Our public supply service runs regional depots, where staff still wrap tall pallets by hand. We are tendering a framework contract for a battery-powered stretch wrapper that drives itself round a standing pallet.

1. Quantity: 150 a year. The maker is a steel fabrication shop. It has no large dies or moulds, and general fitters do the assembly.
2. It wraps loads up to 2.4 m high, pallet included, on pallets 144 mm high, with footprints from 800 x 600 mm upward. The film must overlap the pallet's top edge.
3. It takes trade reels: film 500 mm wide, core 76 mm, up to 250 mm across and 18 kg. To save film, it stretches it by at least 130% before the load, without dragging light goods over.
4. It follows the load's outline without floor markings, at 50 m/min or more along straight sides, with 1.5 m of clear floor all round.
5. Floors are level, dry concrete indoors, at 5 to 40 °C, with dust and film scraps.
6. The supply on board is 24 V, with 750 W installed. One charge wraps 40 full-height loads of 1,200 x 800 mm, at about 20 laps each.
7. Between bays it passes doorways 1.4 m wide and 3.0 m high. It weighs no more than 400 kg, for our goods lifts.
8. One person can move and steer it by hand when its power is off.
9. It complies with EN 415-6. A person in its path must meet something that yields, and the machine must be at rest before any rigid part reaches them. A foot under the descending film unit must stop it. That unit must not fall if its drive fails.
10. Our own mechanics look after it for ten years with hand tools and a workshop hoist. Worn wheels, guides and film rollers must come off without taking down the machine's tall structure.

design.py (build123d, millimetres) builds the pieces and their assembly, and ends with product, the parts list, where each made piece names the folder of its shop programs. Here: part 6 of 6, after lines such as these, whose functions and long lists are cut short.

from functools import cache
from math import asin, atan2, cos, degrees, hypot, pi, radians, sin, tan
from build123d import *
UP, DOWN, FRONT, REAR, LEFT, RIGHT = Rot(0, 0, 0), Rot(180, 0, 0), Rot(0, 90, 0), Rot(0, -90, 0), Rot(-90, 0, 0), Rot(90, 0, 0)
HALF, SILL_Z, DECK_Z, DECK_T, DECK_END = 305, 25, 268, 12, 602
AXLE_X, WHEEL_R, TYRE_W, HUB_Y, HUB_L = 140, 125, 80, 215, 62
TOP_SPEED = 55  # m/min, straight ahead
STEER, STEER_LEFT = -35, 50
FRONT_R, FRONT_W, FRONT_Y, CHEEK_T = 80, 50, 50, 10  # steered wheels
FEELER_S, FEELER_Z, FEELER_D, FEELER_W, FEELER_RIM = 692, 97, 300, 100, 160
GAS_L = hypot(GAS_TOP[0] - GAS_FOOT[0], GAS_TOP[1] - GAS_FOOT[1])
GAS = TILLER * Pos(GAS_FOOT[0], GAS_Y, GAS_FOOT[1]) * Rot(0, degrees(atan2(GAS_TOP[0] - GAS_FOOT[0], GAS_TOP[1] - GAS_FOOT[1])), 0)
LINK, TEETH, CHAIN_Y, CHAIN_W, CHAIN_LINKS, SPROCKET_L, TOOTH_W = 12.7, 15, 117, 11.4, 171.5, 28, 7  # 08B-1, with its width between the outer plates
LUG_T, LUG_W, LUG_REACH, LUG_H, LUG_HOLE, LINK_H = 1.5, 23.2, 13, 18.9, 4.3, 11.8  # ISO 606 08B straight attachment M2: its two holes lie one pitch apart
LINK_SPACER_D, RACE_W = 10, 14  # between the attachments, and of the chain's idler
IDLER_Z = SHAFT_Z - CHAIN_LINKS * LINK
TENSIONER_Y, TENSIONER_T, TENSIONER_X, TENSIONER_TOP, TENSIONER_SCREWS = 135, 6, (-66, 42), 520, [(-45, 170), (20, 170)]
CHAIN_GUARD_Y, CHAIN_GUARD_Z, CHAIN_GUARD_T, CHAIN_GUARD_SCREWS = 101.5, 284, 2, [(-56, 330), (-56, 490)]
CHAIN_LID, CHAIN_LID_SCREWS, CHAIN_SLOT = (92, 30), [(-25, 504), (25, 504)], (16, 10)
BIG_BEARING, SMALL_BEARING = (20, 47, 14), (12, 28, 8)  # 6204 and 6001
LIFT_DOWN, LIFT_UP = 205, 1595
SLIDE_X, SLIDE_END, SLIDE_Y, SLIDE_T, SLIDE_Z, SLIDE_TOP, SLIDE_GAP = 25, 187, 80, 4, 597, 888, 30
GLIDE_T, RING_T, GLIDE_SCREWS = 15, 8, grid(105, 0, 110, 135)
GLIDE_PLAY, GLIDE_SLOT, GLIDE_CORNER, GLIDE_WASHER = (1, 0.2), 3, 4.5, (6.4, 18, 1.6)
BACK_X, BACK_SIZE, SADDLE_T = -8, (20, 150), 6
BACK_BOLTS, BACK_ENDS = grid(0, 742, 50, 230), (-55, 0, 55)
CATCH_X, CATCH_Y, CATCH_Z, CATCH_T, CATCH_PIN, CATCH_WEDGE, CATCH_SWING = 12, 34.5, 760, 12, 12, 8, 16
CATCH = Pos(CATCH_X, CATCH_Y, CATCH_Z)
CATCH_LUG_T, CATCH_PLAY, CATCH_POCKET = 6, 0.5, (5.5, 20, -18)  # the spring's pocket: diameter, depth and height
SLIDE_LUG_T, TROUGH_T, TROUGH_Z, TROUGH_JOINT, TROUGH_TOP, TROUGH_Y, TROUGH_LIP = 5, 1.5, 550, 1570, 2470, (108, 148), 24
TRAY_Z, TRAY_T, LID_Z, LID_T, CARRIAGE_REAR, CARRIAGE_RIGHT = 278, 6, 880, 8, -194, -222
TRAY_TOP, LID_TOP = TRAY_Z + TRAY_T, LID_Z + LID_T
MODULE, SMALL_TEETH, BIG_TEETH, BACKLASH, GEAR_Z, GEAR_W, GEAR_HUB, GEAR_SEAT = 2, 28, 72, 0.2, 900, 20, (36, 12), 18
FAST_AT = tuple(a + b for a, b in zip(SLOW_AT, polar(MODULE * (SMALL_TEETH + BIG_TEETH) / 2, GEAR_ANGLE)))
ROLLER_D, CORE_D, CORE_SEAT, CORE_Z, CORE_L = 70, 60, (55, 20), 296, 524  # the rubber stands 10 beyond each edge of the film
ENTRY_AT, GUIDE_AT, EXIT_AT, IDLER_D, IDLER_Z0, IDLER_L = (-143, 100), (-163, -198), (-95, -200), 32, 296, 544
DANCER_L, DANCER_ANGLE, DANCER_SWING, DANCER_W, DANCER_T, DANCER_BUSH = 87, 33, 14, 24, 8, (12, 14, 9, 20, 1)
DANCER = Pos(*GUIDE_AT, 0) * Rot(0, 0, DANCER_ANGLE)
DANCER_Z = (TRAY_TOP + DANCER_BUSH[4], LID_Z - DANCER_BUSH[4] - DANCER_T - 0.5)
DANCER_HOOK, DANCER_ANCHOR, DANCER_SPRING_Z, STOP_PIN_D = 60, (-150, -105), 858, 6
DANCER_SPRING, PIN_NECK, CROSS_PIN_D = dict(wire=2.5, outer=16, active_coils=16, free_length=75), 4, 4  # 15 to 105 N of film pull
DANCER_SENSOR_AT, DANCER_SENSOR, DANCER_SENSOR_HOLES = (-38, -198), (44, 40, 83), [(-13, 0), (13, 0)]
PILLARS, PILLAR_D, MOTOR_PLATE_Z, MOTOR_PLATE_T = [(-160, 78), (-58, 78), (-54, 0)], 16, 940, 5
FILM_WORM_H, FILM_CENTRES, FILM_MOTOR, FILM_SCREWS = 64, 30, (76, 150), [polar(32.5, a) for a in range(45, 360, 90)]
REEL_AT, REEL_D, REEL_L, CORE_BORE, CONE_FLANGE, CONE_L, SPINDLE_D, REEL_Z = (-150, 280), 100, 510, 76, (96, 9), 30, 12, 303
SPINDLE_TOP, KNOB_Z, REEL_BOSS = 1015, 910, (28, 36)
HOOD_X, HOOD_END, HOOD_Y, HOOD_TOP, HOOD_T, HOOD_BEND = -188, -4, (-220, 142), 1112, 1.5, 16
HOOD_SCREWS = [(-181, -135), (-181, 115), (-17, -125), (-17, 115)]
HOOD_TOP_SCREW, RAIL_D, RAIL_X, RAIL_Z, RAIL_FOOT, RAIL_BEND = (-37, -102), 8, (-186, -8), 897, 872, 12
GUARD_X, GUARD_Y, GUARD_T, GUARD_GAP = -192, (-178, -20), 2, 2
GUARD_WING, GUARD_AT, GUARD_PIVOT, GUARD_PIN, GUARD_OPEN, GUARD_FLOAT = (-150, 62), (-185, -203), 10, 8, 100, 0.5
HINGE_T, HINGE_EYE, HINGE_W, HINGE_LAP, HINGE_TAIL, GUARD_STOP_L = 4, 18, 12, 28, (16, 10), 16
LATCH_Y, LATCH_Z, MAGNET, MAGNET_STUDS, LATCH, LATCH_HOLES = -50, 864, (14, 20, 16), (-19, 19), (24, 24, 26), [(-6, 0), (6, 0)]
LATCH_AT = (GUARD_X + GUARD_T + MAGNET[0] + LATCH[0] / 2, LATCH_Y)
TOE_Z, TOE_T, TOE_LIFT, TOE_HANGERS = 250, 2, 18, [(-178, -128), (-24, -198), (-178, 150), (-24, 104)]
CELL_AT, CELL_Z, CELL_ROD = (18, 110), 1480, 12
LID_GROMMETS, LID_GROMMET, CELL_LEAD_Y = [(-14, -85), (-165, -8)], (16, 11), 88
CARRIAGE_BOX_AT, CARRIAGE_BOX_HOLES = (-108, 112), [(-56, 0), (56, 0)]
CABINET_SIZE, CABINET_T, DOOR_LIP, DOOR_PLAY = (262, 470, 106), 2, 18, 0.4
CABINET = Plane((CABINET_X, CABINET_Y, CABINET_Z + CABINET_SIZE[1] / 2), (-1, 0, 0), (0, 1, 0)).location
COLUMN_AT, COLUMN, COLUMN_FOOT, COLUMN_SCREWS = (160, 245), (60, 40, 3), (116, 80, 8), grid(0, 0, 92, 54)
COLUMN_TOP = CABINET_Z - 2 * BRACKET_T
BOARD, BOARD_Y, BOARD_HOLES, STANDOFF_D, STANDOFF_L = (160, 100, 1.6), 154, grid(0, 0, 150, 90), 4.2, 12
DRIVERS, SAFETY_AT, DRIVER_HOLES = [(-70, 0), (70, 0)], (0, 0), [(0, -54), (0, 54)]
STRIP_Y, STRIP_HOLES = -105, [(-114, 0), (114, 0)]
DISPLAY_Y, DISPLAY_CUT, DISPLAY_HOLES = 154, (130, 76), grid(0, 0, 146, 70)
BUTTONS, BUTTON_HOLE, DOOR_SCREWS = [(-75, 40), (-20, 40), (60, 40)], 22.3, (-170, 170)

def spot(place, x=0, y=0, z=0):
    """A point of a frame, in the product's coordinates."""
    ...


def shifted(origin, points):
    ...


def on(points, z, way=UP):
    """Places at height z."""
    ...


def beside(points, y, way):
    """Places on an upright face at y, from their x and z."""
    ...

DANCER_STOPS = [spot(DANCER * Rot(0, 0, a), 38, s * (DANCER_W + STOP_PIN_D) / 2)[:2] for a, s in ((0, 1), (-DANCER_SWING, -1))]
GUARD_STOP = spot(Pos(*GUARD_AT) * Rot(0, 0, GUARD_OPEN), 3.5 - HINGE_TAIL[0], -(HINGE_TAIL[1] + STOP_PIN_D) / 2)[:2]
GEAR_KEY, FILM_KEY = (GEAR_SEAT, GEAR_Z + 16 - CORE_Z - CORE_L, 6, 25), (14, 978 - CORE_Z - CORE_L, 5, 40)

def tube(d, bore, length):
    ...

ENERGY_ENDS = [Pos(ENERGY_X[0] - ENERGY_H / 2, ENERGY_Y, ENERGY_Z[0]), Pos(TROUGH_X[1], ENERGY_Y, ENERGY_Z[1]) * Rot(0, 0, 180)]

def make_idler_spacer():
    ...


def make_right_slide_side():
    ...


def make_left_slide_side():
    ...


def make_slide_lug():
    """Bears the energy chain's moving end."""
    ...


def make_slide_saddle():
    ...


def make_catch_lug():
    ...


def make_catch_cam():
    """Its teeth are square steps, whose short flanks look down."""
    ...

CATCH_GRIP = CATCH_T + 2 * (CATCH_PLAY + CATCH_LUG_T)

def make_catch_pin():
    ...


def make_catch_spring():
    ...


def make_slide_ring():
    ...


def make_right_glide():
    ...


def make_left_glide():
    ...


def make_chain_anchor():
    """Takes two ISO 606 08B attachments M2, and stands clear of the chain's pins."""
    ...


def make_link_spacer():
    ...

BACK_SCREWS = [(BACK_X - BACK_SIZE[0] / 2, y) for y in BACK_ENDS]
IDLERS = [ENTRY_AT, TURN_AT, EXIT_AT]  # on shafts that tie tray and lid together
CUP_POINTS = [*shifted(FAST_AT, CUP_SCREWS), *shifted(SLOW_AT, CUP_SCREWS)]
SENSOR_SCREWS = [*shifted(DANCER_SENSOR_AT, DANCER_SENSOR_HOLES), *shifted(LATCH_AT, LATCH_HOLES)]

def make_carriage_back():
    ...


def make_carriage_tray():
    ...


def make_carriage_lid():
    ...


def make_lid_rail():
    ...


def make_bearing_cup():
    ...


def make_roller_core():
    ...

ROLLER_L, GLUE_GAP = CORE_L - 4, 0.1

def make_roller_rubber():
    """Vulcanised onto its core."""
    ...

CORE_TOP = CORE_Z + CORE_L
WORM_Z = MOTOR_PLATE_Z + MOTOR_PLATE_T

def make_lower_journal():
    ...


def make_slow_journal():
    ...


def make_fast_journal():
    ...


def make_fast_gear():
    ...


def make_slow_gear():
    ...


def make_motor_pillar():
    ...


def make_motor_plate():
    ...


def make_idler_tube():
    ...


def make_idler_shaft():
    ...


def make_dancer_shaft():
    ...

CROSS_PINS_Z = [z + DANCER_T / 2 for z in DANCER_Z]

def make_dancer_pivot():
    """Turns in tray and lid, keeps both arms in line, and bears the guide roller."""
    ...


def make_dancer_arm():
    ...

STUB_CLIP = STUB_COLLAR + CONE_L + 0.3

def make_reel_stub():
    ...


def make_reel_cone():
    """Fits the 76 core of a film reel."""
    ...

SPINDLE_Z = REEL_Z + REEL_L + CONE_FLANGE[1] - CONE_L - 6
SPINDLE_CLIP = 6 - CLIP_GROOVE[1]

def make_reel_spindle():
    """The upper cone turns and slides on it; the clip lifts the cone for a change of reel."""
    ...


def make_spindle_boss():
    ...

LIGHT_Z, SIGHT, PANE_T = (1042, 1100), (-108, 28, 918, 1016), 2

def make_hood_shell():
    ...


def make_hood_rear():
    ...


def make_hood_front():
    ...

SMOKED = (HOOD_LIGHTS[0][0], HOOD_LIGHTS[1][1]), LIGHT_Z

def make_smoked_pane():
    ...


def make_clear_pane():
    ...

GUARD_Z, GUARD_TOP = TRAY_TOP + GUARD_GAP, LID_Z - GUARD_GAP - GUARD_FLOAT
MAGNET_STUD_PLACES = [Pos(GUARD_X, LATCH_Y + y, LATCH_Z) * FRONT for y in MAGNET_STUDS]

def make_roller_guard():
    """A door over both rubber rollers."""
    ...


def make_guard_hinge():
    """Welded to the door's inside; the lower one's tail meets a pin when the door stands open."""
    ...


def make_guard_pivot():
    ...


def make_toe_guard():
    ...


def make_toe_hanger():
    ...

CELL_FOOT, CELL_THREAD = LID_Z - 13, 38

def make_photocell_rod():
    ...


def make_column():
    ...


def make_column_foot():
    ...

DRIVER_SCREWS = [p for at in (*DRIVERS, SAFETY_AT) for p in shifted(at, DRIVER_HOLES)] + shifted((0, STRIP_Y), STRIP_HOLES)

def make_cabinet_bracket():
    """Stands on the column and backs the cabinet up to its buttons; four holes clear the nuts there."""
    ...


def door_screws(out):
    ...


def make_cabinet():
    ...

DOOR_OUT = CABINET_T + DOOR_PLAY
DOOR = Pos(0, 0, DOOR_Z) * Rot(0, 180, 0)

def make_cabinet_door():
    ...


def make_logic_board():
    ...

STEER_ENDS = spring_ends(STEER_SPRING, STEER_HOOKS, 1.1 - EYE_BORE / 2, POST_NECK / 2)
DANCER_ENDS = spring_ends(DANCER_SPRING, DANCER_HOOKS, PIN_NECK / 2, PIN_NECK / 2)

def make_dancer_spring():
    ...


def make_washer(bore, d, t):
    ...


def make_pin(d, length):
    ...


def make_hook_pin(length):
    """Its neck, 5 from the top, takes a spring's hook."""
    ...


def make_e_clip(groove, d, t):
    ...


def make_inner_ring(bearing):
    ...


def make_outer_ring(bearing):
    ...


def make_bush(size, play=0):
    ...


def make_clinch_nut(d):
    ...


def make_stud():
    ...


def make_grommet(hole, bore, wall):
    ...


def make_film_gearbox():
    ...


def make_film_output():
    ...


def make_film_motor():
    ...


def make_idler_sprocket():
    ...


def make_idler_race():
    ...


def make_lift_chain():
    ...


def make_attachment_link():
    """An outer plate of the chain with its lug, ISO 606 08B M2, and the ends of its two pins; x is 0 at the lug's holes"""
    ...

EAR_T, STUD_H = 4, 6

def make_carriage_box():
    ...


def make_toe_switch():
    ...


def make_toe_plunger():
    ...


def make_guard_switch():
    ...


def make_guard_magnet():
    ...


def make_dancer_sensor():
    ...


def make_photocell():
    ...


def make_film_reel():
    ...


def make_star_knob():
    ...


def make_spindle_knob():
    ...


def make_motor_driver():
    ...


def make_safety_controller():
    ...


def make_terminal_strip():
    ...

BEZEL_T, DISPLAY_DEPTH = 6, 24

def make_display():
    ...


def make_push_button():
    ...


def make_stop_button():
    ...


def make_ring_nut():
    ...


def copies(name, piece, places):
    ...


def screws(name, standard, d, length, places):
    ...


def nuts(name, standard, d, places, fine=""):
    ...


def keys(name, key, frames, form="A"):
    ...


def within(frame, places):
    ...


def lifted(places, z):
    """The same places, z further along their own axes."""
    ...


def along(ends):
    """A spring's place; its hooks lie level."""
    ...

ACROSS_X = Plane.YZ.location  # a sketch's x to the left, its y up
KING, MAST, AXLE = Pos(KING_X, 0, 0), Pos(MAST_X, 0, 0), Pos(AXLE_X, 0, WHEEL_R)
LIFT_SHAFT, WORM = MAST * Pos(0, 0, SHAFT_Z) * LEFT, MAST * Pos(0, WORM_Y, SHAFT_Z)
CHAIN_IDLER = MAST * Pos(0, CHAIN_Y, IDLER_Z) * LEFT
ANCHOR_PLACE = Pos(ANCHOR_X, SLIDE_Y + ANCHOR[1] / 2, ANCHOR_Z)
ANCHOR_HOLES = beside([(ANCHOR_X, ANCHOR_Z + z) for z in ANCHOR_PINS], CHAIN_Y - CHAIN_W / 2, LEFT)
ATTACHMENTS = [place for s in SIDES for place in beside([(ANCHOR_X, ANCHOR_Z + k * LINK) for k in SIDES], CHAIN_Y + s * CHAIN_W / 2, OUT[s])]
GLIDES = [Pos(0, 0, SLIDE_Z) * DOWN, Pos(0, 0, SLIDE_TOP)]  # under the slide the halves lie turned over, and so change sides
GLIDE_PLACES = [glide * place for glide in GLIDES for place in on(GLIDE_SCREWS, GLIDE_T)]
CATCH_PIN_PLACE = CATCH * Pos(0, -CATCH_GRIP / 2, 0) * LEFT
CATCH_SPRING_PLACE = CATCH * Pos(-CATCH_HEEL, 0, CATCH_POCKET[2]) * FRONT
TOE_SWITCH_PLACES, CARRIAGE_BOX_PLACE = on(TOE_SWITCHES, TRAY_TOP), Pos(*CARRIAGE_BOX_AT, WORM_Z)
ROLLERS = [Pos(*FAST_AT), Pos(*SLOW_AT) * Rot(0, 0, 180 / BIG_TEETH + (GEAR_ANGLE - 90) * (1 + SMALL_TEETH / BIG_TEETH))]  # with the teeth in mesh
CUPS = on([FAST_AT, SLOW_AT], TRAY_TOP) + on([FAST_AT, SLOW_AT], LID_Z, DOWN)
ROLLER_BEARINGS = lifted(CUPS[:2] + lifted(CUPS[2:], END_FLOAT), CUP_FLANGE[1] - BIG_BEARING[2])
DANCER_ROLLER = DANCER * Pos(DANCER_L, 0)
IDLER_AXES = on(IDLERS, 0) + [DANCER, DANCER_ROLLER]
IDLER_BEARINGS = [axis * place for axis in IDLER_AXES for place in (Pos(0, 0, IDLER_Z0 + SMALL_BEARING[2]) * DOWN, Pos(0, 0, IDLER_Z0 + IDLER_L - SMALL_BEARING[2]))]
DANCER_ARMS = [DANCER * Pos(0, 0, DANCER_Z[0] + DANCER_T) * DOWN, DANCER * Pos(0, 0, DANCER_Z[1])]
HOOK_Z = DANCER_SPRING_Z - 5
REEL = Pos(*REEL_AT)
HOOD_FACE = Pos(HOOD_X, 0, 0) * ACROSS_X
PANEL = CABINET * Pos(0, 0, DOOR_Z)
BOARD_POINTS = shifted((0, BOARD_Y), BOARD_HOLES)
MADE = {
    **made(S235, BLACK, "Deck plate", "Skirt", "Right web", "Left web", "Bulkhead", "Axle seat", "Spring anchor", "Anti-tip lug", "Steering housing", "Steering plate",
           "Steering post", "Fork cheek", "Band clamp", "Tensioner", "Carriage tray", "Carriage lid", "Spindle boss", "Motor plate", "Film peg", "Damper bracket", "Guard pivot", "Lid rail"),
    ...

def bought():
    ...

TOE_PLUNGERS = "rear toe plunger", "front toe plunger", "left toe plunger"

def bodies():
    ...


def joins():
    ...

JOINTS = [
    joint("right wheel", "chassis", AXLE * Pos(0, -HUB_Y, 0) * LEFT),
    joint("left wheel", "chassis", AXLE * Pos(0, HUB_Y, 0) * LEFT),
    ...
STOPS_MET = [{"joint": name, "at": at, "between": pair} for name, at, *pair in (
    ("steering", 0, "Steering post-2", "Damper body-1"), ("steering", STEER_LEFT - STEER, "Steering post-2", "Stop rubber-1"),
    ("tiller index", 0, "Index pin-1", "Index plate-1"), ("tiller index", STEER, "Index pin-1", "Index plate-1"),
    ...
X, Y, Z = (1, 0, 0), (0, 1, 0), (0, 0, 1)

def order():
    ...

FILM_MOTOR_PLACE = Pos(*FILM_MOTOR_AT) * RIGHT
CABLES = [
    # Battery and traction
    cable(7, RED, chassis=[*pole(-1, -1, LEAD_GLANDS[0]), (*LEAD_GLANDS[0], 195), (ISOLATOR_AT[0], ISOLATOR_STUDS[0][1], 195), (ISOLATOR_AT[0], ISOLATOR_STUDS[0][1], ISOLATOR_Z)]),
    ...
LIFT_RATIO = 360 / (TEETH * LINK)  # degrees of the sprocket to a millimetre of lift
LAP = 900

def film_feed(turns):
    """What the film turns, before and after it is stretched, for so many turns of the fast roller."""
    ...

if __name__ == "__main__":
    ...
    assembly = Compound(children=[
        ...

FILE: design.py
        *screws("Chain lid screw", "ISO7380", 5, 8, within(MAST, beside(CHAIN_LID_SCREWS, TENSIONER_Y + TENSIONER_T + CHAIN_GUARD_T, LEFT))),  # Chain lid screw
        CHAIN_IDLER * Rot(0, 0, 180) * make_idler_sprocket(),  # Idler sprocket-1
        CHAIN_IDLER * make_idler_race(),  # Idler race-1
        CHAIN_IDLER * Pos(0, 0, RACE_W / 2) * make_idler_spacer(),  # Idler spacer-1
        *screws("Idler bolt", "ISO4017", 12, 45, [CHAIN_IDLER * DOWN * Pos(0, 0, RACE_W / 2)]),  # Idler bolt
        *nuts("Idler nut", "ISO4032", 12, [MAST * Pos(0, TENSIONER_Y + TENSIONER_T, IDLER_Z) * LEFT]),  # Idler nut
        LIFT_SHAFT * Pos(0, 0, CHAIN_Y) * make_lift_chain(),  # Lift chain-1

        Pos(0, 0, SLIDE_Z) * make_right_slide_side(),  # Right slide side-1
        Pos(0, 0, SLIDE_Z) * make_left_slide_side(),  # Left slide side-1
        ENERGY_ENDS[0] * Pos(-SLIDE_LUG_T, 0, 0) * ACROSS_X * make_slide_lug(),  # Slide lug-1
        Pos(0, 0, SLIDE_Z + 8) * make_slide_saddle(),  # Slide saddle-1
        *copies("Catch lug", make_catch_lug(), [CATCH * Pos(0, y, 0) * RIGHT for y in (CATCH_LUG_T - CATCH_GRIP / 2, CATCH_GRIP / 2)]),  # Catch lug
        CATCH * Pos(0, CATCH_T / 2, 0) * RIGHT * make_catch_cam(),  # Catch cam-1
        CATCH_PIN_PLACE * make_catch_pin(),  # Catch pin-1
        *copies("Catch clip", make_e_clip(8, 16, 1), [CATCH_PIN_PLACE * Pos(0, 0, CATCH_GRIP + 0.3) * Rot(0, 0, 180)]),  # Catch clip
        CATCH_SPRING_PLACE * make_catch_spring(),  # Catch spring-1
        *copies("Slide ring", make_slide_ring(), [Pos(0, 0, z) for z in (SLIDE_Z, SLIDE_TOP - RING_T)]),  # Slide ring
        *copies("Right glide", make_right_glide(), GLIDES),  # Right glide
        *copies("Left glide", make_left_glide(), GLIDES),  # Left glide
        *copies("Glide washer", make_washer(*GLIDE_WASHER), GLIDE_PLACES),  # Glide washer
        *screws("Glide screw", "ISO7380", 6, 25, lifted(GLIDE_PLACES, GLIDE_WASHER[2])),  # Glide screw
        ANCHOR_PLACE * make_chain_anchor(),  # Chain anchor-1
        *copies("Attachment link", make_attachment_link(), ATTACHMENTS),  # Attachment link
        *copies("Link spacer", make_link_spacer(), ANCHOR_HOLES),  # Link spacer
        *screws("Anchor screw", "ISO4762", 4, 25, lifted(ANCHOR_HOLES, CHAIN_W + LUG_T)),  # Anchor screw

        Pos(BACK_X - BACK_SIZE[0] / 2, 0, TRAY_TOP) * make_carriage_back(),  # Carriage back-1
        *screws("Back screw", "ISO4762", 6, 30, [Pos(BACK_X - BACK_SIZE[0], y, z) * REAR for y, z in BACK_BOLTS]),  # Back screw
        Pos(0, 0, TRAY_Z) * make_carriage_tray(),  # Carriage tray-1
        Pos(0, 0, LID_Z) * make_carriage_lid(),  # Carriage lid-1
        Pos(0, CARRIAGE_RIGHT - RAIL_D / 2, 0) * make_lid_rail(),  # Lid rail-1
        *copies("Lid grommet", make_grommet(*LID_GROMMET, LID_T), on(LID_GROMMETS, LID_TOP)),  # Lid grommet
        *screws("Frame screw", "ISO7380", 8, 25, on(BACK_SCREWS, TRAY_Z, DOWN) + on(BACK_SCREWS, LID_TOP)),  # Frame screw
        *copies("Bearing cup", make_bearing_cup(), CUPS),  # Bearing cup
        *screws("Cup screw", "ISO4762", 5, 16, on(CUP_POINTS, TRAY_Z, DOWN) + on(CUP_POINTS, LID_TOP)),  # Cup screw
        *copies("Roller bearing inner", make_inner_ring(BIG_BEARING), ROLLER_BEARINGS),  # Roller bearing inner
        *copies("Roller bearing outer", make_outer_ring(BIG_BEARING), ROLLER_BEARINGS),  # Roller bearing outer
        *copies("Roller core", make_roller_core(), lifted(ROLLERS, CORE_Z)),  # Roller core
        *copies("Roller rubber", make_roller_rubber(), lifted(ROLLERS, CORE_Z + (CORE_L - ROLLER_L) / 2)),  # Roller rubber
        *copies("Lower journal", make_lower_journal(), [place * DOWN for place in lifted(ROLLERS, CORE_Z)]),  # Lower journal
        ROLLERS[0] * Pos(0, 0, CORE_TOP) * make_fast_journal(),  # Fast journal-1
        ROLLERS[1] * Pos(0, 0, CORE_TOP) * make_slow_journal(),  # Slow journal-1
        *keys("Gear key", GEAR_KEY, lifted(ROLLERS, CORE_TOP)),  # Gear key
        *keys("Film key", FILM_KEY, lifted(ROLLERS[:1], CORE_TOP)),  # Film key
        ROLLERS[0] * Pos(0, 0, GEAR_Z) * make_fast_gear(),  # Fast gear-1
        ROLLERS[1] * Pos(0, 0, GEAR_Z) * make_slow_gear(),  # Slow gear-1
        *screws("Gear screw", "ISO4026", 6, 8, [roller * Pos(-GEAR_SEAT / 2 - 8, 0, GEAR_Z + GEAR_W + GEAR_HUB[1] / 2) * REAR for roller in ROLLERS]),  # Gear screw
        *copies("Motor pillar", make_motor_pillar(), on(PILLARS, LID_TOP)),  # Motor pillar
        Pos(0, 0, MOTOR_PLATE_Z) * make_motor_plate(),  # Motor plate-1
        *screws("Pillar screw", "ISO4762", 8, 65, on(PILLARS, WORM_Z)),  # Pillar screw
        Pos(*FAST_AT, WORM_Z) * make_film_gearbox(),  # Film gearbox-1
        Pos(*FAST_AT, WORM_Z + FILM_WORM_H / 2) * make_film_output(),  # Film output-1
        FILM_MOTOR_PLACE * make_film_motor(),  # Film motor-1
        CARRIAGE_BOX_PLACE * make_carriage_box(),  # Carriage box-1
        *screws("Box screw", "ISO4762", 4, 8, within(CARRIAGE_BOX_PLACE, on(CARRIAGE_BOX_HOLES, EAR_T))),  # Box screw
        *screws("Flange screw", "ISO4762", 6, 16, on(shifted(FAST_AT, FILM_SCREWS), MOTOR_PLATE_Z, DOWN)),  # Flange screw
        *copies("Idler shaft", make_idler_shaft(), on(IDLERS, TRAY_TOP)),  # Idler shaft
        *screws("Idler screw", "ISO7380", 6, 20, on(IDLERS + [REEL_AT], TRAY_Z, DOWN) + on(IDLERS, LID_TOP)),  # Idler screw
        *copies("Idler tube", make_idler_tube(), lifted(IDLER_AXES, IDLER_Z0)),  # Idler tube
        *copies("Idler bearing inner", make_inner_ring(SMALL_BEARING), IDLER_BEARINGS),  # Idler bearing inner
        *copies("Idler bearing outer", make_outer_ring(SMALL_BEARING), IDLER_BEARINGS),  # Idler bearing outer
        *copies("Dancer arm", make_dancer_arm(), DANCER_ARMS),  # Dancer arm
        DANCER * Pos(0, 0, TRAY_Z) * make_dancer_pivot(),  # Dancer pivot-1
        *copies("Cross pin", make_pin(CROSS_PIN_D, DANCER_W), within(DANCER, beside([(0, z) for z in CROSS_PINS_Z], -DANCER_W / 2, LEFT))),  # Cross pin
        *copies("Dancer bush", make_bush(DANCER_BUSH, 0.06), on([GUIDE_AT], TRAY_TOP) + on([GUIDE_AT], LID_Z, DOWN)),  # Dancer bush
        DANCER_ROLLER * Pos(0, 0, DANCER_Z[0] + DANCER_T) * make_dancer_shaft(),  # Dancer shaft-1
        *screws("Dancer screw", "ISO10642", 6, 20, [arm * Pos(DANCER_L, 0, DANCER_T) for arm in DANCER_ARMS]),  # Dancer screw
        DANCER * Pos(DANCER_HOOK, 0, HOOK_Z + 25) * DOWN * make_hook_pin(25),  # Arm hook-1
        Pos(*DANCER_ANCHOR, HOOK_Z + 35) * DOWN * make_hook_pin(35),  # Lid hook-1
        *copies("Dancer stop", make_pin(STOP_PIN_D, 20), on(DANCER_STOPS, LID_TOP - 20) + on(DANCER_STOPS, TRAY_Z)),  # Dancer stop
        along(DANCER_ENDS) * make_dancer_spring(),  # Dancer spring-1
        Pos(*DANCER_SENSOR_AT, LID_Z) * make_dancer_sensor(),  # Dancer sensor-1
        *screws("Sensor screw", "ISO7380", 5, 16, on(SENSOR_SCREWS, LID_TOP)),  # Sensor screw
        Pos(0, 0, GUARD_Z) * make_roller_guard(),  # Roller guard-1
        *copies("Guard hinge", make_guard_hinge(), [Pos(*GUARD_AT, z) for z in (GUARD_Z, GUARD_TOP - HINGE_T)]),  # Guard hinge
        *copies("Guard pivot", make_guard_pivot(), on([GUARD_AT], TRAY_TOP) + on([GUARD_AT], LID_Z - GUARD_FLOAT, DOWN)),  # Guard pivot
        Pos(*GUARD_STOP, TRAY_Z) * make_pin(STOP_PIN_D, GUARD_STOP_L),  # Guard stop-1
        *copies("Guard stud", make_stud(), MAGNET_STUD_PLACES),  # Guard stud
        Pos(GUARD_X + GUARD_T, LATCH_Y, LATCH_Z) * make_guard_magnet(),  # Guard magnet-1
        *nuts("Guard nut", "ISO4032", 5, lifted(MAGNET_STUD_PLACES, GUARD_T + EAR_T)),  # Guard nut
        Pos(*LATCH_AT, LID_Z) * make_guard_switch(),  # Guard switch-1
        Pos(0, 0, TOE_Z) * make_toe_guard(),  # Toe guard-1
        *copies("Toe hanger", make_toe_hanger(), on(TOE_HANGERS, TOE_Z + TOE_T)),  # Toe hanger
        *screws("Toe screw", "ISO7380", 5, 10, on(TOE_HANGERS, TOE_Z, DOWN)),  # Toe screw
        *copies("Toe switch", make_toe_switch(), TOE_SWITCH_PLACES),  # Toe switch
        *copies("Toe plunger", make_toe_plunger(), TOE_SWITCH_PLACES),  # Toe plunger
        REEL * Pos(0, 0, TRAY_TOP) * make_reel_stub(),  # Reel stub-1
        *copies("Reel cone", make_reel_cone(), [REEL * Pos(0, 0, REEL_Z - CONE_FLANGE[1]), REEL * Pos(0, 0, REEL_Z + REEL_L + CONE_FLANGE[1]) * DOWN]),  # Reel cone
        *copies("Cone clip", make_e_clip(8, 16, 1), [REEL * Pos(0, 0, z) for z in (TRAY_TOP + STUB_CLIP, SPINDLE_Z + SPINDLE_CLIP)]),  # Cone clip
        REEL * Pos(0, 0, REEL_Z) * make_film_reel(),  # Film reel-1
        REEL * Pos(0, 0, SPINDLE_Z) * make_reel_spindle(),  # Reel spindle-1
        REEL * Pos(0, 0, SPINDLE_TOP) * make_spindle_knob(),  # Spindle knob-1
        REEL * Pos(0, 0, LID_TOP) * make_spindle_boss(),  # Spindle boss-1
        REEL * Pos(-SPINDLE_D / 2, 0, KNOB_Z) * REAR * make_star_knob(),  # Star knob-1
        Pos(HOOD_X, 0, LID_TOP) * make_hood_shell(),  # Hood shell-1
        Pos(0, 0, LID_TOP) * make_hood_rear(),  # Hood rear-1
        Pos(0, 0, LID_TOP) * make_hood_front(),  # Hood front-1
        HOOD_FACE * Pos(sum(SMOKED[0]) / 2, sum(SMOKED[1]) / 2) * make_smoked_pane(),  # Smoked pane-1
        HOOD_FACE * Pos(sum(SIGHT[:2]) / 2, sum(SIGHT[2:]) / 2) * make_clear_pane(),  # Clear pane-1
        *copies("Clinch nut", make_clinch_nut(5), on(HOOD_SCREWS, LID_TOP + HOOD_T) + on([HOOD_TOP_SCREW], HOOD_TOP - HOOD_T, DOWN)),  # Clinch nut
        *screws("Hood screw", "ISO4762", 5, 16, on(HOOD_SCREWS, LID_Z, DOWN)),  # Hood screw
        *screws("Hood top screw", "ISO7380", 5, 8, on([HOOD_TOP_SCREW], HOOD_TOP)),  # Hood top screw
        Pos(*CELL_AT, CELL_FOOT) * make_photocell_rod(),  # Photocell rod-1
        *nuts("Rod nut", "ISO4032", CELL_ROD, on([CELL_AT], LID_TOP) + on([CELL_AT], LID_Z, DOWN)),  # Rod nut
        Pos(*CELL_AT, CELL_Z) * make_photocell(),  # Photocell-1

        *screws("Photocell screw", "ISO4026", 4, 6, [Pos(*CELL_AT, CELL_Z) * LEFT * Pos(0, 0, CELL_ROD / 2 + 6)]),  # Photocell screw

        Pos(*COLUMN_AT, DECK_Z) * make_column_foot(),  # Column foot-1
        Pos(*COLUMN_AT, DECK_Z + COLUMN_FOOT[2]) * make_column(),  # Column-1
        *screws("Column screw", "ISO4762", 8, 20, on(shifted(COLUMN_AT, COLUMN_SCREWS), DECK_Z + COLUMN_FOOT[2])),  # Column screw
        Pos(*COLUMN_AT, COLUMN_TOP) * make_cabinet_bracket(),  # Cabinet bracket-1
        CABINET * make_cabinet(),  # Cabinet-1
        *copies("Cabinet nut", make_clinch_nut(4), [CABINET * place * DOWN for place in on(DRIVER_SCREWS, 0) + door_screws(-CABINET_T)]),  # Cabinet nut
        CABINET * DOOR * make_cabinet_door(),  # Cabinet door-1
        *screws("Door screw", "ISO7380", 4, 8, within(CABINET, door_screws(DOOR_OUT))),  # Door screw
        *copies("Standoff", tube(STANDOFF_D, 3, STANDOFF_L), within(CABINET, on(BOARD_POINTS, 0))),  # Standoff
        CABINET * Pos(0, BOARD_Y, STANDOFF_L) * make_logic_board(),  # Logic board-1
        *screws("Board screw", "ISO7045", 3, 8, within(CABINET, on(BOARD_POINTS, STANDOFF_L + BOARD[2]))),  # Board screw
        *copies("Motor driver", make_motor_driver(), within(CABINET, on(DRIVERS, CABINET_T))),  # Motor driver
        CABINET * Pos(*SAFETY_AT, CABINET_T) * make_safety_controller(),  # Safety controller-1
        CABINET * Pos(0, STRIP_Y, CABINET_T) * make_terminal_strip(),  # Terminal strip-1
        *screws("Driver screw", "ISO7380", 4, 8, within(CABINET, on(DRIVER_SCREWS, CABINET_T + EAR_T))),  # Driver screw
        PANEL * Pos(0, DISPLAY_Y) * make_display(),  # Display-1
        *copies("Display nut", make_clinch_nut(4), within(PANEL, on(shifted((0, DISPLAY_Y), DISPLAY_HOLES), -CABINET_T, DOWN))),  # Display nut
        *screws("Display screw", "ISO7380", 4, 10, within(PANEL, on(shifted((0, DISPLAY_Y), DISPLAY_HOLES), BEZEL_T))),  # Display screw
        PANEL * Pos(*BUTTONS[0]) * make_push_button(),  # Start button-1
        PANEL * Pos(*BUTTONS[1]) * make_push_button(),  # Reset button-1
        PANEL * Pos(*BUTTONS[2]) * make_stop_button(),  # Stop button-1
        *copies("Ring nut", make_ring_nut(), within(PANEL, on(BUTTONS, -CABINET_T, DOWN))),  # Ring nut
    ])

    product = {
        "name": "Self-propelled pallet stretch wrapper",
        "yearly": 150,
        "pieces": {**MADE, **bought()},
        "bodies": bodies(),
        "joins": joins(),
        "joints": JOINTS,
        "stops": STOPS_MET,
        "loops": [{"between": ["gas rod", "tiller"], "at": list(spot(GAS, z=GAS_L)), "axis": list(Y)}],
        "couples": [
            {"follows": "lift shaft", "drive": "lift", "ratio": LIFT_RATIO, "between": ["Lift sprocket-1", "Attachment link-1"], "belt": "Lift chain-1"},
            {"follows": "chain idler", "drive": "lift shaft", "between": ["Idler sprocket-1", "Lift sprocket-1"], "belt": "Lift chain-1"},
            {"follows": "slow roller", "drive": "fast roller", "ratio": -SMALL_TEETH / BIG_TEETH, "between": ["Slow gear-1", "Fast gear-1"]},
        ],
        "followers": [
            {"joint": "damper rod", "between": ["Damper rod-1", "Steering post-2"], "toward": 1},
            *({"joint": name, "between": [f"Toe plunger-{k}", "Toe guard-1"], "toward": -1} for k, name in enumerate(TOE_PLUNGERS, 1)),
        ],
        "springs": [
            {"copy": "Catch spring-1", "from": ["carriage", list(spot(CATCH_SPRING_PLACE))], "to": ["catch", list(spot(CATCH_SPRING_PLACE, z=CATCH_POCKET[1]))]},
            {"copy": "Steering spring-1", "from": ["chassis", list(STEER_ENDS[0])], "to": ["steering", list(STEER_ENDS[1])]},
            {"copy": "Dancer spring-1", "from": ["carriage", list(DANCER_ENDS[0])], "to": ["dancer", list(DANCER_ENDS[1])]},
        ],
        "drives": [
            # One motor drives both wheels through the differential, so each is listed with half its torque
            *({"joint": f"{side} wheel", "by": ["Drive motor-1", f"Half shaft-{k}"], "rated": 12, "peak": 35, "speed": round(degrees(TOP_SPEED * 1000 / 60 / WHEEL_R)), "brake": True}
              for k, side in ((1, "right"), (2, "left"))),
            {"joint": "lift", "by": ["Lift gearbox-1", "Lift output-1"], "rated": 1180, "peak": 1650, "speed": 80, "brake": True},
            {"joint": "fast roller", "by": ["Film gearbox-1", "Film output-1"], "rated": 3.9, "peak": 6.5, "speed": 1800},
        ],
        "tools": [{"on": "Reel cone-1", "at": [*REEL_AT, REEL_Z + REEL_L / 2], "payload_kg": 18}],
        "rolls": {"along": list(X), "wheels": [["right wheel", "Drive tyre-1"], ["left wheel", "Drive tyre-2"]]},
        "carries": [{"on": ["Reel cone-1"], "newtons": 180}],
        "cables": CABLES,
        "order": order(),
        "show": [
            {"move": {"tiller fold": 40, "steering": -STEER, "roller guard": 80}, "seconds": 0.8},
            {"move": {"tiller fold": 0, "roller guard": 0, "lift": -LIFT_DOWN + 20}, "seconds": 0.8},
            {"light": True, "seconds": 0.3},
            {"move": {"roll": LAP, "lift": LIFT_UP - 20, **film_feed(4), "feeler wheel": -degrees(2 * LAP / FEELER_D), "dancer": -8,
                      "right steered wheel": degrees(LAP / FRONT_R), "left steered wheel": degrees(LAP / FRONT_R)}, "seconds": 2.4},
            {"move": {"steering": 0, **film_feed(5), "dancer": -DANCER_SWING}, "seconds": 0.6},
            {"move": {"lift": 0, **film_feed(8), "dancer": 0}, "seconds": 1.6},
        ],
        "spec": {"size": [None, None, 2700], "grams": 346000, "volts": 24, "watts": 750},
    }
